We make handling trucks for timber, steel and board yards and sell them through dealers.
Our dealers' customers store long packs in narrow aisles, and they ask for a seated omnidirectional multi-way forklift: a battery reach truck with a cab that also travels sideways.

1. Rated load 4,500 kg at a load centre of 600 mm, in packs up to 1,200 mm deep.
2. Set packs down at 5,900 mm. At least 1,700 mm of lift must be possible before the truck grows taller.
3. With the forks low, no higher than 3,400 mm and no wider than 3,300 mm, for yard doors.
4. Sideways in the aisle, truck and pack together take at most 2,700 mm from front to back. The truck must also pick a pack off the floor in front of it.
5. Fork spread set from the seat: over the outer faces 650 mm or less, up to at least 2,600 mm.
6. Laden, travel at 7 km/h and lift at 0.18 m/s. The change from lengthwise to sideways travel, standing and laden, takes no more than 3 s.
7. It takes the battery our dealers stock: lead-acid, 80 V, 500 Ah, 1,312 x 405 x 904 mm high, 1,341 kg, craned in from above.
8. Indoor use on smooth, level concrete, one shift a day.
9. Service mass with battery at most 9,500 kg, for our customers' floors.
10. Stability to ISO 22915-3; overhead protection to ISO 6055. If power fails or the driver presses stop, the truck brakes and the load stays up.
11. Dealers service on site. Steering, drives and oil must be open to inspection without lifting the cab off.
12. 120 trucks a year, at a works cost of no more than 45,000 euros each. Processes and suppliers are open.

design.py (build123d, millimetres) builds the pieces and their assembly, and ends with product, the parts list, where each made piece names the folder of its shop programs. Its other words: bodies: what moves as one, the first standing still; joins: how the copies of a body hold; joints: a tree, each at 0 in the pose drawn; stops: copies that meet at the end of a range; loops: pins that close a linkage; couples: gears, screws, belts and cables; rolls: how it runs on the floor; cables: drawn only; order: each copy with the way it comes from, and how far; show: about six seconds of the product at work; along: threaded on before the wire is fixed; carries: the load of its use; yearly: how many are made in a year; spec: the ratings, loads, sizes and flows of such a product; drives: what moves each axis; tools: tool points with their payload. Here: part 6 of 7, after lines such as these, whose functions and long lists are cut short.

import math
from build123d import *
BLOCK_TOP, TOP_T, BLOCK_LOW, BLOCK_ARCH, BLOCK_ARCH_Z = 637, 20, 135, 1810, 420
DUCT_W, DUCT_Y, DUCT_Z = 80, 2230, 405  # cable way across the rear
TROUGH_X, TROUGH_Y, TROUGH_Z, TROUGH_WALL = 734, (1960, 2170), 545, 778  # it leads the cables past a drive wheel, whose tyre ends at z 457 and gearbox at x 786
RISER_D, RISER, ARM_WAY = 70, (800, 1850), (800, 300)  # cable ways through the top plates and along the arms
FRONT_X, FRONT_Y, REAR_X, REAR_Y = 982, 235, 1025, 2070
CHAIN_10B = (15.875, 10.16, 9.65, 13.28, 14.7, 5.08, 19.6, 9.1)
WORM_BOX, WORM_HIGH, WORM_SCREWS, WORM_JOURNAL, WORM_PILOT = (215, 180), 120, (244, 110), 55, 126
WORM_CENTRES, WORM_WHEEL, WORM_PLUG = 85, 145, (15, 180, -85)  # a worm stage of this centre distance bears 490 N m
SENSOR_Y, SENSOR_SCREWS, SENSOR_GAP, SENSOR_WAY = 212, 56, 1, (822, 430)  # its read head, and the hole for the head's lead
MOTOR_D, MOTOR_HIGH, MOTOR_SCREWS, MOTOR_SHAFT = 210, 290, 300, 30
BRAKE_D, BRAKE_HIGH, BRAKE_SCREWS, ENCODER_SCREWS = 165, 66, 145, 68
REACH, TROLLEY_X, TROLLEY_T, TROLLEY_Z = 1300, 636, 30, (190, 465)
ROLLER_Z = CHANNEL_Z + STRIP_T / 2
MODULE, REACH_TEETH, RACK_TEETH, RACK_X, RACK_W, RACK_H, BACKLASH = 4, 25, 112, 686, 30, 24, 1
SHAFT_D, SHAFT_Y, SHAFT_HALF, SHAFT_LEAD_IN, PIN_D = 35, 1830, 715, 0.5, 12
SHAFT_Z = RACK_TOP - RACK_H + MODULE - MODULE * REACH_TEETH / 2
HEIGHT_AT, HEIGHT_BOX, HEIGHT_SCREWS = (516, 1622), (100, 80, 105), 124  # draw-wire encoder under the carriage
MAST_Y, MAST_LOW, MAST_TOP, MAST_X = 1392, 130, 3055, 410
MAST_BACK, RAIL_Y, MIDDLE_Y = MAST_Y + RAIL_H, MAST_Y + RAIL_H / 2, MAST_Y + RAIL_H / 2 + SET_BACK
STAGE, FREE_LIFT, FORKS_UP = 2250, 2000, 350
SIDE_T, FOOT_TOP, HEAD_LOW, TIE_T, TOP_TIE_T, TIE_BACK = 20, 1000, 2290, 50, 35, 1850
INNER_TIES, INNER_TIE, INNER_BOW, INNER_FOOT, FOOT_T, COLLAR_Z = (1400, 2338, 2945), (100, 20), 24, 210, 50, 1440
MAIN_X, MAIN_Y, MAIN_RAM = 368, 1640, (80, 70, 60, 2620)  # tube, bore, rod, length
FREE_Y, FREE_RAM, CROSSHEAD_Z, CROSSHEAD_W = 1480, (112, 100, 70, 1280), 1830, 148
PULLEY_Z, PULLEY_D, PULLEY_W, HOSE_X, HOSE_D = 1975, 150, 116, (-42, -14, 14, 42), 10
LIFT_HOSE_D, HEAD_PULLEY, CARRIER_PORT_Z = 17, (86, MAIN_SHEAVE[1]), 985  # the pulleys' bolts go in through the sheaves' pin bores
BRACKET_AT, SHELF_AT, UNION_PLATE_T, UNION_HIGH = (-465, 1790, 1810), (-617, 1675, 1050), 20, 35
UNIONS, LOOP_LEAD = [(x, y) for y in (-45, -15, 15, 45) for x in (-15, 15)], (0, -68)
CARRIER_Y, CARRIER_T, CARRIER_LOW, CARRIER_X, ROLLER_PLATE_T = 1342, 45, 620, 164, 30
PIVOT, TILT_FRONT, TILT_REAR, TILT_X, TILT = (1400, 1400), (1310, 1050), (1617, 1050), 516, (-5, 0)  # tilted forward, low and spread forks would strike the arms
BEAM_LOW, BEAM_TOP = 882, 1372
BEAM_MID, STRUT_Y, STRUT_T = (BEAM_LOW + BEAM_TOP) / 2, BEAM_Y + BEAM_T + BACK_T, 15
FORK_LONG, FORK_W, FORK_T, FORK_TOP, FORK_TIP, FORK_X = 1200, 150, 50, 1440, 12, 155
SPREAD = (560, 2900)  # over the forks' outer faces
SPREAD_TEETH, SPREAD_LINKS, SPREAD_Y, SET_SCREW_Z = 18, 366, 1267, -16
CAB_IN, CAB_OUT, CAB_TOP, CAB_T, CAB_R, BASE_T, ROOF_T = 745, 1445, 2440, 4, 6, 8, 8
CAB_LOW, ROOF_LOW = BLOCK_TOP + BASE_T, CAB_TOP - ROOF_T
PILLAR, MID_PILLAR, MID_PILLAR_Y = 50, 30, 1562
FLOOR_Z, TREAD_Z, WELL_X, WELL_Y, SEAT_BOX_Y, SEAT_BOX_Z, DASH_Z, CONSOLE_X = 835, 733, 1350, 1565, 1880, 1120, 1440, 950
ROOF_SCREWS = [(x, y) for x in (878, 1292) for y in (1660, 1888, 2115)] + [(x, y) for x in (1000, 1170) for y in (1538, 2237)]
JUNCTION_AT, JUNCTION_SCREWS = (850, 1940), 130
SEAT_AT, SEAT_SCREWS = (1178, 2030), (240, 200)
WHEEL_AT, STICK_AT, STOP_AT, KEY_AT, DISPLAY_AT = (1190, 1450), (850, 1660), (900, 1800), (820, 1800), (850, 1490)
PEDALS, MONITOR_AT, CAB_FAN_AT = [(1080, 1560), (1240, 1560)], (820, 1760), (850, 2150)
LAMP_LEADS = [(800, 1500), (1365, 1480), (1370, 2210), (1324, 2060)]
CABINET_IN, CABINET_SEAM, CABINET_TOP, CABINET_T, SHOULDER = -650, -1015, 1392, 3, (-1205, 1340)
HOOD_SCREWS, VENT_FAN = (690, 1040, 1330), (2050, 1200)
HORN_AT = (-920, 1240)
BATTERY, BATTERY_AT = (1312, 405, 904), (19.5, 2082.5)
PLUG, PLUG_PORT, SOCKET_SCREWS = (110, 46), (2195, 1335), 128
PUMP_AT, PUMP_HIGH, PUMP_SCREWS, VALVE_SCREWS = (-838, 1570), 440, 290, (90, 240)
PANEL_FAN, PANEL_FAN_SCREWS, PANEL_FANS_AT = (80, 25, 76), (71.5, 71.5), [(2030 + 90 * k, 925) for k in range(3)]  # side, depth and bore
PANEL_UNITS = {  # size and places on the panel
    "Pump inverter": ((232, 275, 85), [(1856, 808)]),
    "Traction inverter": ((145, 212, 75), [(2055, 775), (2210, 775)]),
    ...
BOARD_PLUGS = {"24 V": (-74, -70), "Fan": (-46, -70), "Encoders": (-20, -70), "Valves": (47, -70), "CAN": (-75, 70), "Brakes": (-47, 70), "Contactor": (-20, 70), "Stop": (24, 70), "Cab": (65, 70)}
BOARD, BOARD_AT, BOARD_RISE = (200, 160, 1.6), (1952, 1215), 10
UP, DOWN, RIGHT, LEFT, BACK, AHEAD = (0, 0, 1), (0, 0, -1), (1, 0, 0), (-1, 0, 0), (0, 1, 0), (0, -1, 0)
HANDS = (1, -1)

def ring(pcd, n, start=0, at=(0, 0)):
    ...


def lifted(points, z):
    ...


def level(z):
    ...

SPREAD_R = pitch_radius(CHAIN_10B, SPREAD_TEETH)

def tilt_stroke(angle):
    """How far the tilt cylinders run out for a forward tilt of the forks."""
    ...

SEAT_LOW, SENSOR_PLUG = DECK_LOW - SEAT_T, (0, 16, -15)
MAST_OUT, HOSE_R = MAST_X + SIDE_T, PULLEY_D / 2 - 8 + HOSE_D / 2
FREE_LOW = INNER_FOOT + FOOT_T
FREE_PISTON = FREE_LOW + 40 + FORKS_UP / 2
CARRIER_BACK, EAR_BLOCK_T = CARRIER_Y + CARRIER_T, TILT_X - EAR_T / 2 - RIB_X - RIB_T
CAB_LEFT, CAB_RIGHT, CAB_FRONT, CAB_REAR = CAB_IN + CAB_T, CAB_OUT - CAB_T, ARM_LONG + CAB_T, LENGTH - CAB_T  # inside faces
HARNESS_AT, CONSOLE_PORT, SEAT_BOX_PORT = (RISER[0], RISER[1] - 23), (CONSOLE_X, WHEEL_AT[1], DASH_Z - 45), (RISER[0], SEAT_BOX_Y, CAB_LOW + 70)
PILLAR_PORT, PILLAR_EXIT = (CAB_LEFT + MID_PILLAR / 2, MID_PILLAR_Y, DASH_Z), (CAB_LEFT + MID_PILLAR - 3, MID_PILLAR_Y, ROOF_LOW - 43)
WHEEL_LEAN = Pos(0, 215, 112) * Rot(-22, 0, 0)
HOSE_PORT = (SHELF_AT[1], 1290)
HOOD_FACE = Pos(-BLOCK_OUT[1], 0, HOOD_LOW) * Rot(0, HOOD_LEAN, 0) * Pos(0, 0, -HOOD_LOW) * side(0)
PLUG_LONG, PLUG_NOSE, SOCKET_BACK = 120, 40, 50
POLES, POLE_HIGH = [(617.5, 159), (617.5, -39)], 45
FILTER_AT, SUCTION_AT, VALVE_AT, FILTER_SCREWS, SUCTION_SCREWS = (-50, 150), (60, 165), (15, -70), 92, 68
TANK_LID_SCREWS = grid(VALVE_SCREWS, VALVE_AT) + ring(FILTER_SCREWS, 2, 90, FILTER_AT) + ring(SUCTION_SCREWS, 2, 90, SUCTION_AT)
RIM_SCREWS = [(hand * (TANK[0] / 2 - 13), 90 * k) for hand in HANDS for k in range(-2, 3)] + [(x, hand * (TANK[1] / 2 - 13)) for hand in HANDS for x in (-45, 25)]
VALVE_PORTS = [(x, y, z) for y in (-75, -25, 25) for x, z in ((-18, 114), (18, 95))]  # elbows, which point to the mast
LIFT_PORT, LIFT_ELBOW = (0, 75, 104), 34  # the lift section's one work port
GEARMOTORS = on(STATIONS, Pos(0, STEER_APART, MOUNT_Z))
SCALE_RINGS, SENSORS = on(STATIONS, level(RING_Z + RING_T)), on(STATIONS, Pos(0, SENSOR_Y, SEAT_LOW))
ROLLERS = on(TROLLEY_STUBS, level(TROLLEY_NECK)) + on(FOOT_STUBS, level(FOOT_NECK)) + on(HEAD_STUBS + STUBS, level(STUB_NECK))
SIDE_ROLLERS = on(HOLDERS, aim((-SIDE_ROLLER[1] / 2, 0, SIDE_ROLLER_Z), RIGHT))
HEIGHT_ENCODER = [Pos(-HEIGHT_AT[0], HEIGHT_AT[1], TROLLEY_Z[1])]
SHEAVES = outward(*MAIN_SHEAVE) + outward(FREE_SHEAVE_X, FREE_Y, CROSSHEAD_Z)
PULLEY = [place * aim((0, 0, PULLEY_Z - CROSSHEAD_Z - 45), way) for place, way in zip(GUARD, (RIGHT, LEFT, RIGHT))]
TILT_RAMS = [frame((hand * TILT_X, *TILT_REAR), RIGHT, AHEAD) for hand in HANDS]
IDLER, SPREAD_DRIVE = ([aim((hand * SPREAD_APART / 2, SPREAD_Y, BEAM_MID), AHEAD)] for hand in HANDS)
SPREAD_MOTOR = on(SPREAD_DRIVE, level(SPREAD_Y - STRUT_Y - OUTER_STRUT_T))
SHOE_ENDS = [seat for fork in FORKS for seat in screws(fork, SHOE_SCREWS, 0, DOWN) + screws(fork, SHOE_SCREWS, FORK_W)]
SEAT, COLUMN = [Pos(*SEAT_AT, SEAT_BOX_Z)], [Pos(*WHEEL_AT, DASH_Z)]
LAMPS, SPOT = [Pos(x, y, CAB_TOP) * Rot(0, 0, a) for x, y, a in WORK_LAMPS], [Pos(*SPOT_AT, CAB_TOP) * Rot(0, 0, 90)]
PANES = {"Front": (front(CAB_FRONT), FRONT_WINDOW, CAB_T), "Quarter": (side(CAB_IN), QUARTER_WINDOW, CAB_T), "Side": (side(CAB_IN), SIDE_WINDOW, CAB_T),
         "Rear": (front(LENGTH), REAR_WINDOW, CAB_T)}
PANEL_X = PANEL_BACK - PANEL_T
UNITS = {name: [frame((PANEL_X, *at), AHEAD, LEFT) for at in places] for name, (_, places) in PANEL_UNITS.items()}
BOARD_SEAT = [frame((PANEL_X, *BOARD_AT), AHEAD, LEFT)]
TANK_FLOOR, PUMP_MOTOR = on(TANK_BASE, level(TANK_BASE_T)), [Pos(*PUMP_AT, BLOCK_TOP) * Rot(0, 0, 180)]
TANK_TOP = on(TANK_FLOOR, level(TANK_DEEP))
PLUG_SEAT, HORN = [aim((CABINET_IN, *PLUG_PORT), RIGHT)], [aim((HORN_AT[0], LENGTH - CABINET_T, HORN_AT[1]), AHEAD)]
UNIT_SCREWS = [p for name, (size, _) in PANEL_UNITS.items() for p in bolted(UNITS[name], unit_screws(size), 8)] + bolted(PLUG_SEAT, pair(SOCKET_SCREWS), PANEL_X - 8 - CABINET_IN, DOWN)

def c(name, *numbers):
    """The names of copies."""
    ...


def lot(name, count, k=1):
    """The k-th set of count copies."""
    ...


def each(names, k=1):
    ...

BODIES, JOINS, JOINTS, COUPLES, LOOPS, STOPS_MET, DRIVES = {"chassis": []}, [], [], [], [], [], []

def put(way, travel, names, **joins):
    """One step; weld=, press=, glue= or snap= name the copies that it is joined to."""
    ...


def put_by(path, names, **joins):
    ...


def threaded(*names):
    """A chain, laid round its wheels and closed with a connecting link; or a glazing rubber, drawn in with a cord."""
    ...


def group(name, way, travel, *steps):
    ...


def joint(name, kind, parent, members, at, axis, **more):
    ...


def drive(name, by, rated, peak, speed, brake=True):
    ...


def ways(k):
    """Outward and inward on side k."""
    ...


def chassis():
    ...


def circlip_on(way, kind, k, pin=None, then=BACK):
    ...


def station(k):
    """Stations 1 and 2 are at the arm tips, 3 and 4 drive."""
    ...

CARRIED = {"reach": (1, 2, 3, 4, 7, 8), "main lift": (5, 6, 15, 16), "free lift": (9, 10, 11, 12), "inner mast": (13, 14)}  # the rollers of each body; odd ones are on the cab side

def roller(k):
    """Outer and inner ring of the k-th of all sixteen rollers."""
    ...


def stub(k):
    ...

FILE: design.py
def fit_roller(k, plate):
    """A stub, welded round its collar and from the far side of its plate, with its main and side roller."""
    way = RIGHT if ROLLERS[k - 1].z_axis.direction.X > 0 else LEFT
    JOINS.extend([name, *stub(k), "press"] for name in (roller(k)[1], f"Side roller holder-{k}"))
    return [put(way, 70, stub(k), weld=plate), *[put(way, 60, names) for names in (roller(k), c("Side roller shim", k), each("Side roller holder, Side roller", k))]]


def rollers(numbers, plate):
    """All stubs are welded before the first roller goes on."""
    fitted = [fit_roller(k, c(plate, 2 - k % 2)) for k in numbers]
    return [steps[0] for steps in fitted] + [step for steps in fitted for step in steps[1:]]


def stubs(carrier):
    """What stands still of the rollers that a body carries."""
    return [name for k in CARRIED[carrier] for name in roller(k)[1:] + stub(k) + each("Side roller shim, Side roller holder", k)]


def i_rails(stage):
    """Both rails of a stage, each welded and straightened by itself."""
    return [step for k in (1, 2) for step in group(f"{stage.lower()} rail {k}", ways(k)[0], 100, put(UP, 10, c(f"{stage} web", k)),
                                                   *[put(way, 30, c(f"{stage} {flange} flange", k), weld=c(f"{stage} web", k)) for flange, way in (("front", AHEAD), ("rear", BACK))])]


def head_roller(k):
    """It is lowered into the outer rail once the middle mast's foot roller has passed."""
    return [*group(f"head roller {k}", UP, 200, put(UP, 10, c("Stub plate", k)), *rollers([k + 6], "Stub plate")), put(ways(k)[0], 80, c("Head roller bolt", k))]


def pivot_pin(k, travel):
    out, inward = ways(k)
    return [put(out, travel, c("Pivot pin", k)), put(out, 40, c("Keeper screw", k)), circlip_on(inward, "Pivot", k)]


def sheave(k, way, travel):
    out = ways(k)[0]
    JOINS.append([f"Sheave bearing outer-{k}", f"Sheave-{k}", "press"])
    return group(f"sheave {k}", way, travel, put(UP, 10, c("Sheave", k)), put(out, 60, each("Sheave bearing outer, Sheave bearing inner", k)),
                 put(ways(k)[1], 20, c("Sheave spacer", 2 * k - 1)), put(out, 20, c("Sheave spacer", 2 * k)))


def anchors(k):
    bolts = [step for n in (2 * k - 1, 2 * k) for step in group(f"anchor {n}", UP, 110, put(UP, 10, c("Chain anchor", n)), put(DOWN, 120, c("Anchor back nut", n)))]
    away = Vector((BACK, DOWN, AHEAD, BACK)[k - 1]) * 150
    return [*bolts, *[put_by([(0, 0, -80), away], lot(name, 2, k)) for name in ("Anchor nut", "Anchor lock nut")], put(BACK, 50, lot("Split pin", 2, k))]


def anchor_set(k):
    return [n for name in ("Chain anchor", "Anchor back nut", "Anchor nut", "Anchor lock nut", "Split pin") for n in lot(name, 2, k)]


def hose_pulley(k, way, bolt_from):
    return [put(way, 40, c("Pulley guard", k)), put(way, 220, lot("Guard screw", 2, k)), *group(f"hose pulley {k}", way, 170, put(UP, 10, c("Hose pulley", k)), put(RIGHT, 130, c("Pulley sleeve", k))),
            put(way, 170, c("Pulley nut", k)), put(bolt_from, 310, c("Pulley bolt", k))]


def lift_carriage():
    plate = c("Carrier plate")
    return group("lift carriage", UP, 2700, put(UP, 10, plate), put(BACK, 30, lot("Roller plate", 2), weld=plate), *[put(BACK, 160, c("Chain lug", k), weld=plate + c("Roller plate", k)) for k in (1, 2)],
                 put(BACK, 60, lot("Carrier ear", 2) + lot("Carrier rib", 2), weld=plate), *[put(BACK, 280, c("Ear block", k), weld=plate + each("Carrier ear, Carrier rib", k)) for k in (1, 2)],
                 *rollers(CARRIED["free lift"], "Roller plate"), *anchors(4),
                 *[step for k in (1, 2) for step in (put(ways(k)[0], 50, c("Pivot bush", k), press=c("Carrier ear", k)), put(AHEAD, 340, each("Tilt barrel, Tilt rod", k)),
                                                     put(ways(k)[0], 110, c("Tilt pin", k), press=c("Carrier ear", k)), circlip_on(ways(k)[1], "Tilt", k))],
                 put(AHEAD, 30, lot("Camera spacer", 4)), *group("camera", AHEAD, 80, put(UP, 10, c("Camera box")), put(BACK, 80, c("Camera")), put(AHEAD, 20, lot("Camera screw", 2))), put(AHEAD, 90, lot("Camera box screw", 4)))


def inner_mast():
    backs = lot("Inner rear flange", 2)
    return group("inner mast", DOWN, 3000, *i_rails("Inner"), put(BACK, 30, lot("Inner tie", 2) + c("Inner head tie"), weld=backs), put(DOWN, 150, c("Inner foot"), weld=backs + lot("Inner web", 2)),
                 put(AHEAD, 220, c("Cylinder collar"), weld=c("Inner tie")), *rollers(CARRIED["inner mast"], "Inner web"), *anchors(2), *anchors(3), *lift_carriage(),
                 put(AHEAD, 200, lot("Carriage stop", 2)), put(AHEAD, 200, lot("Carriage stop bolt", 2)),
                 *group("free lift cylinder", UP, 2820, put(UP, 10, each("Free barrel, Free rod")), *sheave(3, RIGHT, 80), *sheave(4, LEFT, 80), put(LEFT, 280, c("Crosshead pin")),
                        put(BACK, 40, c("Crosshead screw")), circlip_on(RIGHT, "Pivot", 5, c("Crosshead pin")), *hose_pulley(1, UP, LEFT)),
                 put(DOWN, 160, c("Free barrel bolt")))


def middle_mast():
    backs = lot("Middle rear flange", 2)
    return group("middle mast", UP, 3000, *i_rails("Middle"), put(BACK, 30, lot("Middle tie", 2) + c("Middle head"), weld=backs), put(BACK, 130, lot("Sheave cheek", 4), weld=c("Middle head")),
                 *[put(BACK, 200, c("Head gusset", k), weld=c("Middle rear flange", k) + c("Middle head")) for k in (1, 2)],
                 *[put(BACK, 30, c("Mast stop", k), weld=c("Middle rear flange", k)) for k in (1, 2)], *rollers(CARRIED["main lift"], "Middle web"),
                 *hose_pulley(2, DOWN, RIGHT), *hose_pulley(3, DOWN, LEFT),
                 *[step for k in (1, 2) for step in (*sheave(k, BACK, 160), *pivot_pin(k, 110))], *inner_mast())


def trolley():
    posts, feet, beam = lot("Outer rail", 2), lot("Mast foot", 2), c("Trolley beam")
    return group("trolley", AHEAD, 2060, put(UP, 10, c("Mast sole")), put(UP, 30, posts, weld=c("Mast sole")), *[put(UP, 30, c("Rail head", k), weld=c("Outer rail", k)) for k in (1, 2)],
                 put(BACK, 310, lot("Outer tie", 2), weld=posts),
                 *[step for k in (1, 2) for step in (put(ways(k)[0], 30, c("Mast foot", k), weld=c("Outer rail", k) + c("Mast sole") + c("Outer tie")),
                                                     put(ways(k)[0], 30, c("Head side", k), weld=each("Outer rail, Rail head", k) + c("Outer tie", 2)), put(ways(k)[0], 40, lot("Head side screw", 2, k)))],
                 put(LEFT, 40, c("Hose bracket"), weld=c("Outer rail", 2)), put(UP, 80, lot("Hose union", len(UNIONS))),
                 put(UP, 50, c("Top tie"), weld=lot("Head side", 2)), put(BACK, 30, beam, weld=feet),
                 *[step for k in (1, 2) for step in (put(ways(k)[0], 230, c("Trolley web", k, k + 2), weld=c("Mast foot", k)),
                                                     put(ways(k)[0], 230, c("Trolley lid", k), weld=c("Mast foot", k) + c("Trolley web", k, k + 2)),
                                                     put(ways(k)[0], 30, c("Trolley side", k), weld=c("Trolley web", k, k + 2) + c("Trolley lid", k) + beam))],
                 *rollers((1, 2, 3, 4), "Trolley side"), *[put(ways(k)[0], 100, c("Shaft bush", k), press=c("Trolley side", k)) for k in (1, 2)],
                 put(UP, 140, c("Height encoder")), put(UP, 140, lot("Height encoder screw", 2)), *anchors(1),
                 *[step for k in (1, 2) for step in (put(UP, 2950, each("Main barrel, Main rod", k)), put(DOWN, 60, c("Main barrel bolt", k)))], *middle_mast(), put(UP, 150, lot("Main rod bolt", 2)),
                 *head_roller(1), *head_roller(2))


def reach_stops(*numbers):
    return [*[put(ways(1 + (k > 2))[1], 60, c("Reach stop", k)) for k in numbers], put(DOWN, 200, c("Reach stop screw", *numbers))]


def reach_drive():
    """The motor is screwed fast last, where the shaft has centred it."""
    return [*reach_stops(1, 3), put(DOWN, 200, lot("Reach pinion", 2)), put_by([(30, 0, 0), (0, 0, -20), (0, 60, 0), (0, 0, -300)], each("Reach motor, Reach motor output")), put(RIGHT, 2200, c("Cross shaft")),
            *[put(DOWN, 180, c("Cross pin", k), press=c("Cross shaft")) for k in (1, 2, 3)], put_by([(260, 0, 0), (0, 24, 0), (0, 0, -400)], lot("Reach motor screw", 4))]


def fork(k):
    out, inward = ways(k)
    return group(f"fork {k}", out, 1350, put(UP, 10, c("Fork", k)), put(out, 170, lot("Fork shoe", 2, k)),
                 *[put(way, 30, lot(name, 2, n)) for n, way in ((2 * k - 1, LEFT), (2 * k, RIGHT)) for name in ("Shoe washer", "Shoe screw")],
                 put(DOWN, 20, c("Grease nipple", 2 * k - 1)), put(UP, 20, c("Grease nipple", 2 * k)))


def wide_carriage():
    beams, backs, ends = lot("Beam", 2), lot("Beam back", 2), each("End strut, Motor strut")
    return group("wide carriage", AHEAD, 1500, put(UP, 10, beams), *[put(BACK, 40, c("Beam back", k), weld=c("Beam", k)) for k in (1, 2)],
                 put(BACK, 30, lot("Strut", 4) + ends, weld=backs), put(BACK, 40, lot("Frame cheek", 4), weld=backs), put(UP, 40, c("Top bar"), weld=lot("Frame cheek", 4)),
                 put(AHEAD, 30, c("Centre plate"), weld=beams), *[put(ways(k)[0], 30, c("End boss", 2 * k + n - 2), weld=each("Beam, Beam back", n)) for k in (1, 2) for n in (1, 2)],
                 *[step for k in (1, 2) for step in (put(AHEAD, 80, c("Idler box", k), weld=[ends[k - 1]]), put(ways(k)[0], 30, c("Idler end", k), weld=c("Idler box", k)))],
                 *[put_by([(-170, 0, 0), (0, -100, 0)], each(names)) for names in ("Idler slide", "Idler sprocket, Idler sleeve")],
                 put(RIGHT, 60, lot("Take-up screw", 2)), put(AHEAD, 120, c("Idler bolt")), put(BACK, 40, c("Idler nut")),
                 put_by([(0, -10, 0), (170, 0, 0), (0, -100, 0)], c("Spread sprocket")), put(BACK, 140, each("Spread motor, Spread motor output")), put(BACK, 140, lot("Spread motor screw", 2)),
                 put_by([(160, 0, 0), (0, -100, 0)], c("Sprocket set screw")), put(AHEAD, 60, c("Shaft washer")), put(AHEAD, 60, c("Shaft end screw")), threaded("Spread chain-1"),
                 *fork(1), *fork(2), put(AHEAD, 40, lot("Beam end screw", 4)),
                 *[step for k in (1, 2) for step in (put(AHEAD, 120, c("Chain clamp", k)), put_by([(-ways(k)[0][0] * 50, 0, 0), (0, -100, 0)], lot("Clamp screw", 2, k)),
                                                     put_by([(0, 0, -ways(k)[0][0] * 14), (0, 100, 0)], c("Chain dog", k)), put(BACK, 60, lot("Dog screw", 2, k)))]) + [
        step for k in (1, 2) for step in (*pivot_pin(k + 2, 120), put_by([Vector(ways(k)[1]) * 110, (0, 4, 0), (0, 0, -400)], c("Tilt pin", k + 2), press=c("Frame cheek", k, k + 2)),
                                          circlip_on(ways(k)[0], "Tilt", k + 2))]


def cabinet():
    wall, tank = c("Cabinet wall"), lot("Tank wall", 2)
    return [
        *group("pump", UP, 60, put(UP, 10, each("Pump stator, Pump rotor")), put(UP, 60, each("Gear pump, Pump shaft")), put(UP, 160, lot("Pump screw", 2))), put(UP, 60, lot("Motor screw", 4, 3)),
        *group("tank", UP, 60, put(UP, 10, c("Tank base")), put(UP, 30, tank[:1], weld=c("Tank base")), put(UP, 580, tank[1:], weld=c("Tank base") + tank[:1]),
               put(UP, 580, c("Tank baffle"), weld=c("Tank base") + tank[1:]), put(UP, 30, c("Tank rim"), weld=tank), put(DOWN, 30, c("Drain plug")),
               put(UP, 30, c("Tank gasket")), put(UP, 30, c("Tank lid")), put(UP, 50, lot("Tank rim screw", len(RIM_SCREWS))),
               put(UP, 580, each("Oil filter, Valve bank, Suction elbow")), put(UP, 120, lot("Tank lid screw", len(TANK_LID_SCREWS)))), put(UP, 60, lot("Tank screw", 4)),
        *group("cabinet", UP, 800, put(UP, 10, c("Cabinet base")), put(UP, 30, wall, weld=c("Cabinet base")), put(LEFT, 340, c("Pump hatch frame"), weld=wall),
               put(LEFT, 80, lot("Hood strip", 2), weld=wall), put(UP, 30, c("Cabinet top"), weld=wall), put(AHEAD, 20, c("Pump hatch")), put(AHEAD, 20, lot("Pump hatch screw", 4)),
               put(RIGHT, 20, c("Hose shelf"), weld=wall), put(UP, 80, lot("Hose union", len(UNIONS), 2)),
               put(RIGHT, 20, c("Hose grommet"), snap=wall), put(LEFT, 400, lot("Panel standoff", 4)), put(RIGHT, 30, lot("Standoff screw", 4)),
               *group("panel", LEFT, 400, put(UP, 10, c("Panel")), put(RIGHT, 30, lot("Heat sink", 2)), put(RIGHT, 50, lot("Sink screw", 8)), put(LEFT, 40, lot("Panel fan", 3)), put(LEFT, 60, lot("Panel fan screw", 6)),
                      put(LEFT, 100, [n for name, places in UNITS.items() for n in lot(name, len(places))] + c("Battery socket")), put(LEFT, 100, lot("Unit screw", len(UNIT_SCREWS))),
                      put(LEFT, 100, lot("Board spacer", 6)), put(LEFT, 100, c("Control board")), put(LEFT, 100, lot("Board screw", 6))), put(LEFT, 400, lot("Panel screw", 4))),
        put_by([(0, 0, 680), (-600, 0, 0)], lot("Cabinet screw", 4)), put_by([(0, -30, 0), (-400, 0, 0)], c("Horn")), put(BACK, 30, c("Horn screw")),
        *group("hood", LEFT, 260, put(UP, 10, c("Hood")), put(AHEAD, 20, c("Hood front"), weld=c("Hood")), put(BACK, 20, c("Hood rear"), weld=c("Hood")), put(RIGHT, 200, c("Vent fan")),
               put(BACK, 30, c("Hood pull"), snap=c("Hood rear")), put(-HOOD_FACE.z_axis.direction, 30, lot("Fan screw", 4)))[:-1], put_by([(-70, 0, 0), (0, 0, 800)], ["@hood"]),
        put(AHEAD, 20, lot("Hood screw", 3)), put(BACK, 20, lot("Hood screw", 3, 2)),
    ]


def cab():
    base, wall, shell, roof, floor, box, console = (c(name) for name in ("Cab base", "Cab inner wall", "Cab shell", "Cab roof", "Cab floor", "Seat box", "Console"))
    pillars = each("Front pillar, Rear pillar")
    glazing = [step for name, way in zip(PANES, (AHEAD, LEFT, LEFT, BACK)) for step in (put(way, 40, c(f"{name} pane"), glue=c(f"{name} rubber")), threaded(f"{name} rubber-1"))]
    JOINS.extend([f"{name} rubber-1", holder[0], "glue"] for name, holder in zip(PANES, (shell, wall, wall, shell)))
    door, screen, down = (800, 0, 0), (0, -500, 0), (0, 0, -500)
    steps = group(
        "cab", UP, 800, put(UP, 10, base), put(UP, 30, wall, weld=base), put(UP, 30, pillars, weld=base), put(UP, 1400, box, weld=base + wall), put(RIGHT, 120, c("Well wall"), weld=base + box),
        put(RIGHT, 120, c("Well tread"), weld=c("Well wall") + box), put(UP, 1650, floor, weld=wall + box + c("Well wall")), put(UP, 1650, console, weld=wall + floor),
        put(RIGHT, 520, c("Seat box nose"), weld=box), put(UP, 1200, c("Dash"), weld=console), put(UP, 1020, c("Mid pillar"), weld=wall + console), put(RIGHT, 720, shell, weld=base + wall + pillars + floor + c("Dash")), put(UP, 30, roof, weld=shell + wall),
        put_by([(0, 0, -60), (0, 23, 0), down], c("Harness grommet"), snap=floor), put_by([(300, 0, 0), (0, 0, -200), (0, 200, 0), door], c("Harness grommet", 2), snap=console), put(UP, 20, lot("Roof grommet", 4), snap=roof),
        put_by([(0, 0, 60), (0, 200, 0), door], lot("Lead grommet", 2), snap=floor), put_by([(0, 0, -60), (0, 400, 0), door], c("Lead grommet", 3), snap=console),
        put_by([(40, 0, 0), down, door], c("Pillar grommet"), snap=c("Mid pillar")),
        put_by([(0, 60, 0), (200, 0, 0), down], c("Seat box grommet"), snap=box), put_by([(0, 0, 100), door], c("Junction box")), put_by([(0, 0, 100), door], c("Control screw", 19, 20)),
        put(RIGHT, 30, lot("Grab rail foot", 2)), put(RIGHT, 100, c("Grab rail")), put(RIGHT, 100, lot("Rail screw", 2)),
        put_by([(-80, 0, 0), (0, 0, 100), (0, 200, 0), door], lot("Rail nut", 2)),
        *[put(UP, 30, each("Work lamp, Work lamp lens", k)) for k in (1, 2, 3)], put(UP, 30, each("Blue spot, Blue spot lens")),
        put_by([down, (0, 60, 0), door], c("Lamp screw", 1, 2, 4)), put_by([down, (0, -60, 0), door], c("Lamp screw", 3)),
        put_by([down, door], each("Monitor, Cab fan")), put_by([down, door], c("Control screw", 15, 16)), put_by([(0, 0, -20), (0, -150, 0), down, door], c("Control screw", 17, 18)),
        put_by([(0, 0, 20), (0, 150, 0), door], lot("Pedal", 2)), put_by([(0, 0, 200), door], c("Control screw", 11, 12, 13, 14)),
        put_by([(0, 0, 60), door], each("Emergency stop, Key switch, Joystick")), put_by([(0, 0, -60), (0, 150, 0), door], lot("Switch contacts", 2)),
        put_by([(0, 0, 60), screen], c("Display")), put_by([(0, 0, 60), screen], each("Steering column, Steering wheel")), put_by([(0, 0, 300), screen], lot("Control screw", 10)),
        put_by([(0, 0, 60), (0, -50, 0), door], each("Seat base, Seat cushion, Seat back, Belt buckle")), put_by([(0, 0, -60), (-150, 0, 0), down], lot("Seat screw", 4)),
        put(RIGHT, 30, lot("Hip rail foot", 2)), put(RIGHT, 100, c("Hip rail")), put_by([(-400, 0, 0), down], c("Hip rail screw")),
        put_by([(-80, 0, 0), (0, 15, 0), (0, 0, 700), (-60, 0, 0), (0, 200, 0)], c("Hip rail screw", 2)), *glazing,
        threaded("Roof rubber-1"), put(UP, 30, c("Roof pane")), put(UP, 30, c("Roof frame")), put(UP, 50, lot("Roof screw", len(ROOF_SCREWS))))
    JOINS.append(["Floor mat-1", floor[0], "rests"])
    return steps + [put_by([(0, 0, 400), (0, 300, 0), door], c("Cab screw", 1, 2)), put_by([(0, 0, 400), door], c("Cab screw", 3, 4)), put_by([(0, 0, 1300), door], c("Cab screw", 5)),
                    put_by([(0, 0, 80), (-100, 0, 0), (0, 300, 0)], c("Cab screw", 6)),
                    put_by([(0, 0, 130), door], c("Floor mat")), put(RIGHT, 110, c("Tread mat"), glue=c("Well tread")), put(BACK, 30, c("Motor hatch")), put(BACK, 30, lot("Motor hatch screw", 4))]


def battery():
    return [put(UP, 950, each("Battery tray, Battery cells")), put(BACK, 50, lot("Battery back screw", 2)), put_by([(PLUG_NOSE + 20, 0, 0), (0, 0, 100)], c("Battery plug")),
            *group("battery lid", UP, 60, put(UP, 10, c("Battery lid")), put(UP, 30, lot("Lid handle", 2)), put(DOWN, 40, lot("Handle screw", 4))), put(UP, 30, lot("Lid screw", 2))]


ORDER = [*chassis(), *reach_stops(2, 4), *trolley(), *reach_drive(), *[step for k in (1, 2, 3, 4) for step in station(k)], *wide_carriage(), *cabinet(), *cab(), *battery()]


def lots(*counts):
    return [n for name, count in counts for n in lot(name, count)]


joint("reach", "slide", "chassis", lots(("Trolley side", 2), ("Trolley web", 4), ("Trolley lid", 2), ("Shaft bush", 2), ("Reach motor screw", 4), ("Outer rail", 2), ("Rail head", 2), ("Mast foot", 2), ("Head side", 2),
      ("Head side screw", 4), ("Outer tie", 2), ("Main barrel", 2), ("Main barrel bolt", 2), ("Stub plate", 2), ("Head roller bolt", 2), ("Hose union", len(UNIONS)), ("Height encoder screw", 2))
      + each("Trolley beam, Reach motor, Mast sole, Top tie, Hose bracket, Height encoder") + stubs("reach") + anchor_set(1), (0, MAST_Y, ROLLER_Z), AHEAD, range=[0, REACH])
joint("reach shaft", "hinge", "reach", each("Cross shaft, Reach motor output") + lots(("Reach pinion", 2), ("Cross pin", 3)), (0, SHAFT_Y, SHAFT_Z), LEFT)
joint("main lift", "slide", "reach", lots(("Middle web", 2), ("Middle front flange", 2), ("Middle rear flange", 2), ("Middle tie", 2), ("Mast stop", 2), ("Head gusset", 2), ("Sheave cheek", 4), ("Main rod", 2),
      ("Main rod bolt", 2), ("Sheave bearing inner", 2), ("Sheave spacer", 4), ("Pivot pin", 2), ("Keeper screw", 2), ("Pivot circlip", 2))
      + [n for name in ("Pulley guard", "Pulley sleeve", "Pulley bolt", "Pulley nut") for n in c(name, 2, 3)] + c("Guard screw", 3, 4, 5, 6) + c("Middle head") + stubs("main lift"), (0, RAIL_Y, MAST_LOW), UP, range=[0, STAGE])
joint("inner mast", "slide", "main lift", lots(("Inner web", 2), ("Inner front flange", 2), ("Inner rear flange", 2), ("Inner tie", 2), ("Carriage stop", 2), ("Carriage stop bolt", 2))
      + each("Inner head tie, Inner foot, Cylinder collar, Free barrel, Free barrel bolt") + stubs("inner mast") + anchor_set(2) + anchor_set(3), (0, RAIL_Y, MAST_LOW), UP, range=[0, STAGE])
joint("free lift", "slide", "inner mast", lots(("Roller plate", 2), ("Chain lug", 2), ("Carrier ear", 2), ("Carrier rib", 2), ("Ear block", 2), ("Pivot bush", 2), ("Tilt pin", 2), ("Tilt circlip", 2),
      ("Camera box screw", 4), ("Camera spacer", 4), ("Camera screw", 2)) + each("Carrier plate, Camera box, Camera") + stubs("free lift") + anchor_set(4),
      (0, RAIL_Y, CARRIER_LOW), UP, range=[-FORKS_UP, FREE_LIFT - FORKS_UP])
joint("free ram", "slide", "inner mast", each("Free rod, Crosshead pin, Crosshead screw, Pulley guard, Pulley sleeve, Pulley bolt, Pulley nut") + lot("Guard screw", 2) + c("Pivot circlip", 5) + lot("Sheave bearing inner", 2, 2)
      + lot("Sheave spacer", 4, 2), (0, FREE_Y, FREE_PISTON), UP, range=[-FORKS_UP / 2, (FREE_LIFT - FORKS_UP) / 2])
for k, place in enumerate(PULLEY):
    joint(f"hose pulley {k + 1}", "hinge", "main lift" if k else "free ram", c("Hose pulley", k + 1), place, RIGHT)
joint("tilt", "hinge", "free lift", lots(("Beam", 2), ("Beam back", 2), ("End boss", 4), ("Beam end screw", 4), ("Strut", 4), ("Frame cheek", 4), ("Idler box", 2), ("Idler end", 2), ("Take-up screw", 2),
      ("Spread motor screw", 2)) + each("End strut, Motor strut, Centre plate, Top bar, Idler slide, Idler sleeve, Idler bolt, Idler nut, Spread motor, Spread chain")
      + [n for name in ("Pivot pin", "Keeper screw", "Pivot circlip", "Tilt pin", "Tilt circlip") for n in c(name, 3, 4)], (0, *PIVOT), RIGHT, range=list(TILT))
joint("spread sprocket", "hinge", "tilt", each("Spread sprocket, Sprocket set screw, Spread motor output, Shaft washer, Shaft end screw"), SPREAD_DRIVE[0], AHEAD)
joint("left idler", "hinge", "tilt", c("Idler sprocket"), IDLER[0], AHEAD)
joint("steering wheel", "hinge", "chassis", c("Steering wheel"), COLUMN[0] * WHEEL_LEAN, WHEEL_LEAN.z_axis.direction)
joint("pump", "hinge", "chassis", each("Pump rotor, Pump shaft"), PUMP_MOTOR[0], UP)
for carrier, numbers in CARRIED.items():
    for k in numbers:
        joint(f"roller {k}", "hinge", carrier, roller(k)[:1], ROLLERS[k - 1], RIGHT)
        joint(f"side roller {k}", "hinge", carrier, c("Side roller", k), SIDE_ROLLERS[k - 1], UP if k < 5 else BACK)
for k, place in enumerate(SHEAVES):
    joint(f"sheave {k + 1}", "hinge", ("main lift", "free ram")[k // 2], each("Sheave, Sheave bearing outer", k + 1), place, RIGHT)
FORK_RANGE = [width / 2 - FORK_W - FORK_X for width in SPREAD]
for k, name in ((1, "left"), (2, "right")):
    x = ways(k)[0][0]
    joint(f"{name} tilt barrel", "hinge", "free lift", c("Tilt barrel", k), TILT_RAMS[k - 1], RIGHT, range=[-2, 2])
    joint(f"{name} tilt rod", "slide", f"{name} tilt barrel", c("Tilt rod", k), TILT_RAMS[k - 1], AHEAD, range=[tilt_stroke(TILT[1]), tilt_stroke(TILT[0])])
    LOOPS.append({"between": [f"{name} tilt rod", "tilt"], "at": [x * TILT_X, *TILT_FRONT], "axis": list(RIGHT)})
    joint(f"{name} fork", "slide", "tilt", each("Fork, Chain clamp, Chain dog", k) + [n for piece in ("Clamp screw", "Dog screw", "Fork shoe", "Grease nipple") for n in lot(piece, 2, k)]
          + lot("Shoe washer", 4, k) + lot("Shoe screw", 4, k), (x * FORK_X, SPREAD_Y, BEAM_MID + x * SPREAD_R), (x, 0, 0), range=FORK_RANGE, after={"free lift": 200})
    STOPS_MET += [{"joint": f"{name} fork", "at": FORK_RANGE[0], "between": [f"Fork-{k}", "Centre plate-1"]}, {"joint": f"{name} fork", "at": FORK_RANGE[1], "between": each("Chain clamp, Idler box", k)}]
SPREAD_FEED = SPREAD_TEETH * CHAIN_10B[0] / 360  # mm a degree
COUPLES += [
    {"follows": "reach shaft", "drive": "reach", "ratio": math.degrees(2 / MODULE / REACH_TEETH), "between": each("Reach pinion, Rack")},
    {"follows": "inner mast", "drive": "main lift", "ratio": 1, "cable": True},
    {"follows": "free ram", "drive": "free lift", "ratio": 0.5, "cable": True},
    {"follows": "left idler", "drive": "spread sprocket", "between": ["Idler sprocket-1", "Spread sprocket-1"], "belt": "Spread chain-1"},
    {"follows": "spread sprocket", "drive": "left fork", "between": ["Spread sprocket-1", "Chain dog-1"], "belt": "Spread chain-1", "ratio": -1 / SPREAD_FEED},
    {"follows": "right fork", "drive": "spread sprocket", "between": ["Chain dog-2", "Spread sprocket-1"], "belt": "Spread chain-1",
     "ratio": -SPREAD_FEED},  # left fork on the upper run, right fork on the lower
]
STOPS_MET += [
    {"joint": "reach", "at": 0, "between": ["Trolley roller outer-3", "Reach stop-2"]}, {"joint": "reach", "at": REACH, "between": ["Trolley roller outer-1", "Reach stop-1"]},
    *[{"joint": "main lift", "at": at, "between": each("Main rod, Main barrel")} for at in (0, STAGE)],
    *[{"joint": "free lift", "at": at, "between": each("Free rod, Free barrel")} for at in (-FORKS_UP, FREE_LIFT - FORKS_UP)],
    *[{"joint": "tilt", "at": at, "between": each("Tilt rod, Tilt barrel")} for at in TILT],
]
drive("reach", each("Reach motor, Reach motor output"), 8000, 9500, 200)  # the controller slows it over the last 100 at each end
drive("main lift", each("Main barrel, Main rod"), 138000, 154000, 105)
drive("free lift", each("Free barrel, Free rod"), 70000, 78000, 210)
drive("tilt", each("Tilt barrel, Tilt rod"), 48000, 53000, 3)
drive("left fork", each("Spread motor, Spread motor output"), 2400, 3000, 100)
drive("pump", each("Pump stator, Pump rotor"), 130, 200, 11400, False)

# Supply rails
#   80 V, 600 A: battery, connector, main fuse, line contactor, in 150 mm2 cable and bars of 8 x 30. Lifting and driving together take 580 A; the inverters keep the battery's current under 600.
#     On it the pump inverter (650 A; three cores of 120 mm2) and, through the fuse block, two traction inverters (350 A; fuses of 250 A, three cores of 35 mm2)
#     and four steering controllers (80 A; fuses of 60 A, 3 x 6 mm2). The precharge relay bridges the contactor with 22 ohm until the inverters have 75 V; only then does the contactor close.
#     Both poles are insulated from the frame, as on such trucks, so there is no earth; the way back is the minus bar.
#   24 V, 20 A: the converter, fed from the main fuse's 10 A tap; 2 x 4 mm2 to the control board, which has a blade fuse for each circuit. In use they take 15.6 A, with every valve coil on 18.6:
#     the cab with its lamps (5 A on 10), fans and horn (1.5 A on 3), the sensors' bus (0.4 A on 3), the logic (0.1 A) and two stop circuits, each through its own contacts of key switch and stop button.
#   Stop circuit of the drives, 5.6 A on 10: contactor and precharge relay (0.8 A), the logic of the seven controllers (1.5 A on 4) and the two brakes (1.7 A each, each on 3).
#     Each brake's feed has its own lead to its traction inverter, which has the brake's output; from there one lead goes to brake and traction encoder.
#   Stop circuit of the valves, 3 A in use and 6 at most, on 10: the eight coils, behind a relay whose coil is fed through the seat switch and is switched by the processor.
#     Their drivers protect themselves against shorts and heat. The processor reads back each coil and the relay, before it closes the relay and ever after, and drops it at a fault.
#     Key or stop button thus stop every motor, let the brakes fall in and shut the valves, and an empty seat shuts the valves, the lowering valve too, whatever processor and drivers do.
#   Steering encoders and angle sensors, the sensors of reach, height, spread and lift pressure, wheel, handle and display: 24 V and CAN from the board. Pedals and seat switch: inputs of the board.
#     It stops the truck if a station's angle and its gearmotor's differ by 2 degrees. From height and load it limits the speeds of travel and reach;
#     from height, reach and spread it keeps the forks off the arms, and it slows the rams before their ends.
#   Lamps, fans, horn, valve coils, relay and contactor: outputs of the board. The cab's leads meet in its junction box.
CABLES = []
RED_CORE, PHASE, PIPE = {"finish": "red rubber"}, {"finish": "orange rubber"}, {"finish": "zinc steel"}


def lead(d, *path, finish="black rubber", bend=4):
    """A cable through corners, rounded to bend times its diameter where the legs have room; a name in the path changes the body."""
    body, corners, through = "chassis", [], []
    for item in path:
        if isinstance(item, str):
            body = item
        elif not corners or (Vector(item) - corners[-1][1]).length > 0.1:
            corners.append((body, Vector(item)))
    legs = [b[1] - a[1] for a, b in zip(corners, corners[1:])]
    wants = [0, *[bend * d * math.tan(math.radians(a.get_angle(b)) / 2) for a, b in zip(legs, legs[1:])], 0]
    room = [min(1, 0.98 * leg.length / (a + b + 0.01)) for leg, a, b in zip(legs, wants, wants[1:])]
    for k, (body, p) in enumerate(corners):
        near = slice(max(k - 1, 0), k + 1)
        ways, cut = [leg.normalized() for leg in legs[near]], wants[k] * min(room[near])
        spots = [(p - ways[0] * cut, ways[0]), (p + ways[1] * cut, ways[1])] if cut > 0.5 else [(p, ways[0])]
        through += [[body, [round(v, 1) for v in at], [round(v, 3) for v in way]] for at, way in spots]
    CABLES.append({"d": d, "finish": finish, "through": through})


def beside(line, offset):
    """The corners of a cable that runs in a bundle, at an offset from the start of its centre line."""
    line, offset = [Vector(p) for p in line], Vector(offset)
    corners = [line[0] + offset]
    for a, b, then in zip(line, line[1:], line[2:]):
        way, mitre = (b - a).normalized(), ((b - a).normalized() + (then - b).normalized()).normalized()
        corners.append(b + offset - way * offset.dot(mitre) / way.dot(mitre))
        offset -= mitre * 2 * offset.dot(mitre)
    return corners + [line[-1] + offset]


def over(x, y, z, r):
    """The corners of a turn over a sheave, from back to front."""
    return [(x, y + k * r, z + r) for k in HANDS]


def stud(name, k, number, studs=5):
    (wide, high, deep), _ = PANEL_UNITS[name]
    return (UNITS[name][k] * Pos((number - (studs - 1) / 2) * (wide - 8) / studs, 32 - high / 2, deep)).position


def socket(name, k=0, sunk=0):
    (_, high, deep), _ = PANEL_UNITS[name]
    return (UNITS[name][k] * Pos(0, high / 2 - 35, deep - sunk)).position


def off(p, x):
    return (x, p.Y, p.Z)


def link(d, a, b, x, **finish):
    lead(d, a, off(a, x), off(b, x), b, **finish)


def board_plug(k):
    return (BOARD_SEAT[0] * Pos(BOARD_PLUGS[k]) * level(BOARD_RISE + BOARD[2] + 9)).position


def down_the_riser(start, slot, hand, low):
    """From a terminal to the cabinet's riser; for the cab side, on over both drive wheels and across the rear. It ends in the riser on its own side, at the height low."""
    line = [(-RISER[0], RISER[1], BLOCK_TOP + 50), (-RISER[0], RISER[1], TROUGH_Z if hand > 0 else low)]
    if hand > 0:
        half = [(TROUGH_X, DUCT_Y, DUCT_Z), (TROUGH_X, DUCT_Y, TROUGH_Z), (TROUGH_X, TROUGH_Y[0] - 10, TROUGH_Z)]
        line += [(-x, y, z) for x, y, z in reversed(half)] + half + [(*RISER, TROUGH_Z), (*RISER, low)]
    way = beside(line, slot)
    x = way[0].X - 70
    return [start, off(start, x), (x, way[0].Y, way[0].Z + 130), *way]


SLOTS = ring(16.4, 3, 90) + ring(48, 10)  # where the cables lie in a way: a motor's three cores, and the others round them
PLUS, MINUS, FUSED = stud("Contactor", 0, 1, 2), stud("Minus bar", 0, 1, 2), stud("Main fuse", 0, 0, 2)

for (x, y), hand, end, colour in zip(POLES, HANDS, (stud("Main fuse", 0, 1, 2), stud("Minus bar", 0, 0, 2)), (RED_CORE, {})):
    pole, (port, z) = Vector(BATTERY_AT) + (x - 15, y, PLUG_PORT[1] - 13), (PLUG_PORT[0] + 25 * hand, PLUG_PORT[1])
    lead(23, pole, pole - (150, 0, 0), (0, port, z), (CABINET_IN + PLUG_LONG, port, z), **colour)
    start = Vector(PANEL_X - SOCKET_BACK, PLUG_PORT[0] - 25 * hand, z)
    link(8, start, end, -785, **colour)
link(8, FUSED, stud("Contactor", 0, 0, 2), -815, **RED_CORE)
link(8, PLUS, stud("Fuse block", 0, 0, 7), -835, **RED_CORE)
for number, source in enumerate((FUSED, PLUS)):
    link(4, source, stud("Precharge", 0, number, 2), -800, **RED_CORE)
for name, d, studs, sources in (("Pump inverter", 8, 5, [PLUS]), ("Traction inverter", 14, 5, [stud("Fuse block", 0, 2 - k, 7) for k in range(2)]),
                                ("Steering controller", 8, 5, [stud("Fuse block", 0, 6 - k, 7) for k in range(4)]), ("Converter", 5, 4, [socket("Main fuse", 0, 12)])):
    for k, source in enumerate(sources):
        link(d, source, stud(name, k, 0, studs), -775 - 6 * d, **RED_CORE)
        link(d, MINUS, stud(name, k, 1, studs), -785 - 7 * d)
        link(6 if studs > 4 else 10, board_plug("CAN" if studs > 4 else "24 V"), socket(name, k), -805)
for k in range(2):
    link(6, board_plug("Brakes"), socket("Traction inverter", k), -815)
for name in ("Contactor", "Precharge"):
    link(5, board_plug("Contactor"), socket(name, 0, 12), -790)
for at in PANEL_FANS_AT:
    link(4, board_plug("Fan"), Vector(PANEL_X - PANEL_FAN[1], *at), -790)
for number in (2, 3, 4):
    start, x, z = stud("Pump inverter", 0, number), PUMP_AT[0] - 45, BLOCK_TOP + PUMP_HIGH - 60 + 21 * (3 - number)
    y = start.Y + 40
    lead(21, start, off(start, x), (x, y, z), (x, PUMP_AT[1] + 150, z), **PHASE)
for k, hand in enumerate(HANDS):
    brake, signal = (hand * REAR_X, REAR_Y - 40, BLOCK_TOP + MOTOR_HIGH + BRAKE_HIGH + 13), socket("Traction inverter", k)
    for n in range(3):
        start, motor = stud("Traction inverter", k, n + 2), (hand * (REAR_X - 45), REAR_Y - 118, BLOCK_TOP + MOTOR_HIGH - 44 - 16 * n)
        if hand > 0:
            *way, (x, y, z) = down_the_riser(start, SLOTS[n], hand, SEAT_BOX_PORT[2])
            lead(14, *way, (x, y, z + RISER[1] - y), (x, motor[1], z + RISER[1] - y), (x + 50, *motor[1:]), motor, **PHASE)
        else:
            lead(14, start, off(start, -850 - 16 * n), (-850 - 16 * n, *motor[1:]), motor, **PHASE)
    if hand > 0:
        *way, (x, y, z) = down_the_riser(signal, SLOTS[3], hand, SEAT_BOX_PORT[2])
        lead(8, *way, (x, y, z + RISER[1] - y), (x, 1915, z + RISER[1] - y), (x, 1915, brake[2]), (brake[0], 1915, brake[2]), brake)
    else:
        lead(8, signal, off(signal, -815), (-815, 1960, brake[2]), (brake[0], 1960, brake[2]), brake)
for k, gearmotor in enumerate(GEARMOTORS):
    hand = HANDS[k % 2]
    for d, start, slot, end, way in ((13, stud("Steering controller", k, 3), SLOTS[4 + k], WORM_PLUG, (*WORM_PLUG[:2], -WORM_HIGH - 20)),
                                     (6, board_plug("Encoders"), SLOTS[8 + k], (0, -40, -WORM_HIGH - 13), (0, -70, -WORM_HIGH - 13))):
        end, way = ((gearmotor * Pos(p)).position for p in (end, way))
        *route, (x, y, z) = down_the_riser(start, slot, hand, ARM_WAY[1])
        z += y - RISER[1]
        lead(d, *route, (x, y, z), (x, way.Y, z), (x + hand * 50, way.Y, way.Z), way, end)
    plug, turn, bay = ((SENSORS[k] * Pos(SENSOR_PLUG) * Pos(0, on_by, 0)).position for on_by in (0, 20, 110))  # the angle sensor's lead branches from the encoder's
    wall = hand * SENSOR_WAY[0] if k < 2 else hand * (SENSOR_WAY[0] + REAR_X - FRONT_X)
    lead(5, plug, turn, off(turn, wall), off(bay, wall), (x, bay.Y, bay.Z - 70), (x, bay.Y, z))


def cab_socket(k):
    """The k-th socket of the junction box, and a point in front of it."""
    return [(HARNESS_AT[0] + 11 * k, y, SEAT_BOX_Z + 25) for y in (JUNCTION_AT[1] - 40, HARNESS_AT[1])]


HARNESS = down_the_riser(board_plug("Cab"), SLOTS[12], 1, CAB_LOW + 20)  # seven cores of 1.5 mm2 and seven of 0.5
lead(14, *HARNESS, (*HARNESS_AT, FLOOR_Z - 60), *reversed(cab_socket(0)))
lead(9, board_plug("Stop"), off(board_plug("Stop"), HARNESS[1][0]), HARNESS[2])
for k, (at, z) in enumerate(((STICK_AT, DASH_Z), (DISPLAY_AT, DASH_Z), (KEY_AT, DASH_Z - CAB_T - 43), (STOP_AT, DASH_Z - CAB_T - 43)), 5):
    lead(6 if z == DASH_Z else 8, *cab_socket(k), (*at, DASH_Z - 130), (*at, z))
lead(6, *cab_socket(9), (900, *CONSOLE_PORT[1:]), (*WHEEL_AT, CONSOLE_PORT[2]), (*WHEEL_AT, DASH_Z))
BESIDE = ring(21, 8, -45, HARNESS_AT)  # three thin leads go down through the floor beside the harness
for k, (x, y) in enumerate(PEDALS):
    lead(5, *cab_socket(k + 1), (*BESIDE[k], FLOOR_Z + 80), (*BESIDE[k], FLOOR_Z - 50), (x, y - 100, FLOOR_Z - 50), (x, y - 100, FLOOR_Z + 30), (x, y - 42, FLOOR_Z + 30))
lead(5, *cab_socket(3), (*BESIDE[2], FLOOR_Z + 80), (*BESIDE[2], CAB_LOW + 98), (HARNESS_AT[0], 1905, CAB_LOW + 98), (HARNESS_AT[0], 1905, SEAT_BOX_Z - 50), (*SEAT_AT, SEAT_BOX_Z - 50), (*SEAT_AT, SEAT_BOX_Z))
ROOF_HARNESS = (CAB_LEFT + 70, MID_PILLAR_Y, ROOF_LOW - 40)
lead(7, *cab_socket(4), (*PILLAR_PORT[:2], DASH_Z - 90), (*PILLAR_PORT[:2], ROOF_LOW - 40), ROOF_HARNESS, bend=3.2)
for place, (x, y), back, via in zip(LAMPS + SPOT, LAMP_LEADS, (24, 24, 24, 36), ([(840, 1500)], [(860, 1515)], [(860, 1530), (1320, 1530)], [(860, 1522), (1310, 1522)])):
    lead(5, ROOF_HARNESS, (ROOF_HARNESS[0] + 20, *ROOF_HARNESS[1:]), *lifted(via + [(x, y)], ROOF_LOW - 16), (x, y, CAB_TOP + 45), (place * Pos(0, back, 45)).position, bend=3.4)
lead(5, ROOF_HARNESS, (850, MID_PILLAR_Y, ROOF_LOW - 40), (850, MONITOR_AT[1] - 152, ROOF_LOW - 40))
lead(5, ROOF_HARNESS, (910, MID_PILLAR_Y, ROOF_LOW - 40), (910, CAB_FAN_AT[1], ROOF_LOW - 40), (CAB_FAN_AT[0] + 12, CAB_FAN_AT[1], ROOF_LOW - 40))
FAN_LEAD, VALVE_PLUG = (HOOD_FACE * Pos(VENT_FAN[0] - 60, VENT_FAN[1], 22)).position, board_plug("Valves")
lead(4, board_plug("Fan"), off(board_plug("Fan"), -900), (FAN_LEAD.X, FAN_LEAD.Y - 30, FAN_LEAD.Z), FAN_LEAD)
lead(4, board_plug("Fan"), off(board_plug("Fan"), HORN_AT[0]), (HORN[0] * level(44)).position)
VALVES = (TANK_TOP[0] * Pos(VALVE_AT)).position
for d, start, y in ((9, VALVE_PLUG, 75), (6, board_plug("Encoders"), 25)):
    lead(d, start, off(start, -930), (-930, 1900, VALVES.Z + 85), (-930, VALVES.Y + y, VALVES.Z + 50), VALVES + (85, y, 50))

# Oil, 78 l/min and 200 bar at most: tank, pump, valve bank, filter. The lift's one port feeds a tee. From tee and bank eight pipes go to the unions on the shelf, a hanging loop of hoses to those on the mast, and pipes to where they are used.
# The lift takes two lines side by side. Its hoses are of compact DN10 with aramid braid, which may be bent to 65; their centre line bends to 75.5 on the pulleys.
PUMP_PORT, SUCTION, RETURN = BLOCK_TOP + PUMP_HIGH + 90, (TANK_TOP[0] * Pos(*SUCTION_AT, 36)).position, (TANK_TOP[0] * Pos(*FILTER_AT, 45)).position
lead(42, SUCTION + (40, 0, 0), (PUMP_AT[0], SUCTION.Y, SUCTION.Z - 35), (PUMP_AT[0], PUMP_AT[1] + 75, PUMP_PORT))
lead(22, (PUMP_AT[0], PUMP_AT[1] - 75, PUMP_PORT), (PUMP_AT[0], 1423, PUMP_PORT), (VALVES.X, 1423, VALVES.Z + 50), VALVES + (0, -110, 50))
lead(25, VALVES + (-20, 110, 45), RETURN + (14, -34, 0))
LIFT_TEE = VALVES + LIFT_PORT + (70, 0, 0)
lead(22, VALVES + LIFT_PORT + (LIFT_ELBOW / 2, 0, 0), LIFT_TEE, **PIPE)
LINE_STARTS = [[VALVES + VALVE_PORTS[k ^ 1] + (11, 0, 0)] for k in range(len(VALVE_PORTS))] + [[LIFT_TEE, LIFT_TEE + (25, 0, -9.5 * k)] for k in HANDS]
PIPE_D, HEAD_Z, FRONT_RUN, BACK_RUN = 12, PULLEY[1].position.Z, HEAD_PULLEY[1] - HOSE_R, HEAD_PULLEY[1] + HOSE_R
LOOP = [(*SHELF_AT[:2], 950), (SHELF_AT[0] + 10, 1590, 640), (BRACKET_AT[0] - 50, 1812, 640), (*BRACKET_AT[:2], 1000), (*BRACKET_AT[:2], 1680)]  # its hoses are 1,660 to 1,770 long, and full reach takes 1,420


def hanging(d, at, slot):
    """A hose or lead of the loop, from the shelf to the bracket."""
    way = beside(LOOP, slot)
    return [Vector(SHELF_AT) + (*at, -15), Vector(SHELF_AT) + (*at, -35), way[0], "reach", *way[1:], Vector(BRACKET_AT) + (*at, -35), Vector(BRACKET_AT) + (*at, -15)]


def to_the_mast(k, d, x, y):
    """The k-th line, as far as the corner where its pipe arrives behind the mast."""
    at, start, top = UNIONS[k], LINE_STARTS[k], UNION_PLATE_T + UNION_HIGH
    low, high, way = Vector(SHELF_AT) + (*at, top), Vector(BRACKET_AT) + (*at, top), (HOSE_PORT[0] + 0.45 * at[1], HOSE_PORT[1] + at[0] / 2)
    lead(PIPE_D, *start, off(start[-1], -950), (-740, *way), (low.X, *way), low + (0, 0, 50), low, bend=3.4, **PIPE)
    lead(d, *hanging(d, at, (at[0] / 2, at[1] / 3)), bend=110 / d)
    z = high.Z + 70 + 25 * k
    return ["reach", high, (high.X, high.Y, z), (x, y, z)]


def up_the_mast(x, z, d=HOSE_D):
    y, r = HEAD_PULLEY[1], HOSE_R + (d - HOSE_D) / 2
    return [(x, y + r, z), (x, y + r, HEAD_LOW), "main lift", *over(x, y, HEAD_Z, r), "inner mast", (x, y - r, FREE_LOW + 160)]


def to_the_carriage(top, x):
    return [(top, FRONT_RUN, FREE_LOW + 40), (x, FREE_Y + 76, FREE_LOW + 40), (x, FREE_Y + 76, COLLAR_Z + 40), "free ram", *over(x, FREE_Y, PULLEY_Z, HOSE_R),
            "free lift", (x, CARRIER_BACK + 22, CARRIER_PORT_Z + 100), (x, CARRIER_BACK + 22, CARRIER_PORT_Z - 10), (x, CARRIER_Y - 11, CARRIER_PORT_Z - 10)]


def along_the_beam(x, y, end):
    """Behind the lower beam to the spread motor."""
    z = BEAM_LOW + 23
    return ["tilt", (x, y, z), (end.X + 120, y, z), (end.X, end.Y, z), end]


HEAD_X = [hand * HEAD_PULLEY[0] + x for hand in HANDS for x in HOSE_X]  # the grooves of the two pulleys under the middle mast's head
for k, (x, top) in enumerate(zip(HOSE_X, (HEAD_X[6], HEAD_X[7], HEAD_X[0], HEAD_X[1]))):
    *pipe, corner = to_the_mast(k, HOSE_D, top, BACK_RUN)
    z, hand = corner[2] + 60, 1 if x > 0 else -1
    lead(PIPE_D, *pipe, corner, (top, BACK_RUN, z), **PIPE)
    path = ["reach", *up_the_mast(top, z), *to_the_carriage(top, x)]
    if abs(x) > 20:
        lead(HOSE_D, *path, *along_the_beam(x, STRUT_Y + 12.5 - 5.5 * hand, (SPREAD_MOTOR[0] * Pos(-x, -24, -26)).position), bend=7.5)
    else:  # one hose for each side of the tilt pistons, with a tee to both cylinders
        tee, y = (x, CARRIER_Y - 11, 850 + x), TILT_REAR[0] - 130 + 50 * hand
        lead(HOSE_D, *path, tee, bend=7.5)
        for n, way in enumerate(HANDS):
            lead(HOSE_D, "free lift", tee, (way * (460 - x / 2), *tee[1:]), (way * (460 - x / 2), y, tee[2]), (way * TILT_X, y, tee[2] + 60), ("left tilt barrel", "right tilt barrel")[n], (way * TILT_X, y, TILT_REAR[1] - 46))
DOWN_Y = SHAFT_Y - 80
for k in (4, 5):
    x, port = 20 * k - 150, -MAST_X + 100 + 40 * (k - 4)
    lead(PIPE_D, *to_the_mast(k, HOSE_D, x, DOWN_Y), (x, DOWN_Y, FOOT_TOP - 100), (port, DOWN_Y, SHAFT_Z + 260), (port, DOWN_Y, SHAFT_Z + 30), **PIPE)
for k, hand, x in ((6, -1, HEAD_X[5]), (7, 1, HEAD_X[2])):
    r = HOSE_R + (LIFT_HOSE_D - HOSE_D) / 2
    *pipe, tee = to_the_mast(k, LIFT_HOSE_D, x, HEAD_PULLEY[1] + r)
    lead(PIPE_D, *pipe, tee, **PIPE)
    lead(PIPE_D, "reach", tee, (*tee[:2], FOOT_TOP - 100), (x, 1740, MAST_LOW + 20), (hand * MAIN_X, 1740, MAST_LOW + 20), (hand * MAIN_X, MAIN_Y + MAIN_RAM[0] / 2, MAST_LOW + 20), **PIPE)
    *hose, end = up_the_mast(x, tee[2], LIFT_HOSE_D)
    lead(LIFT_HOSE_D, "reach", *hose, end, bend=r / LIFT_HOSE_D)
    lead(PIPE_D, "inner mast", end, (*end[:2], FREE_LOW + 20), (0, FRONT_RUN - 30, FREE_LOW + 20), (0, FREE_Y + FREE_RAM[0] / 2, FREE_LOW + 20), **PIPE)
lead(62, "reach", LOOP[-1], LOOP[-2], finish="black fabric")  # the loop's sleeve

# The bus of the mast's sensors goes with the hoses, and branches over the bracket
SHELF_LEAD, BRANCH = Vector(SHELF_AT) + LOOP_LEAD, Vector(BRACKET_AT) + (*LOOP_LEAD, UNION_PLATE_T + 30)
lead(6, board_plug("Encoders"), off(board_plug("Encoders"), -800), (-800, HOSE_PORT[0], HOSE_PORT[1] + 24), (SHELF_LEAD.X, HOSE_PORT[0], HOSE_PORT[1] + 24), SHELF_LEAD + (0, 0, 80),
     *hanging(6, LOOP_LEAD, (0, -24)), BRANCH)
lead(6, "reach", BRANCH, BRANCH + (0, 0, 30), (-25, DOWN_Y, BRANCH.Z + 30), (-25, DOWN_Y, FOOT_TOP - 100), (-350, SHAFT_Y, SHAFT_Z + 200), (-350, SHAFT_Y, SHAFT_Z + 62))
HEIGHT_PLUG, CLIPPED = HEIGHT_ENCODER[0].position + (HEIGHT_BOX[0] / 2, 0, 55), -MAST_OUT - 6
lead(6, "reach", BRANCH, BRANCH + (0, 0, 30), BRANCH + (0, -46, 30), BRANCH + (0, -46, -120), (CLIPPED, BRANCH.Y - 30, 1600), (CLIPPED, BRANCH.Y - 30, HEIGHT_PLUG.Z), off(HEIGHT_PLUG, CLIPPED), HEIGHT_PLUG)
x, top = HOSE_X[0] + 7.5, HEAD_X[6] + 7.5
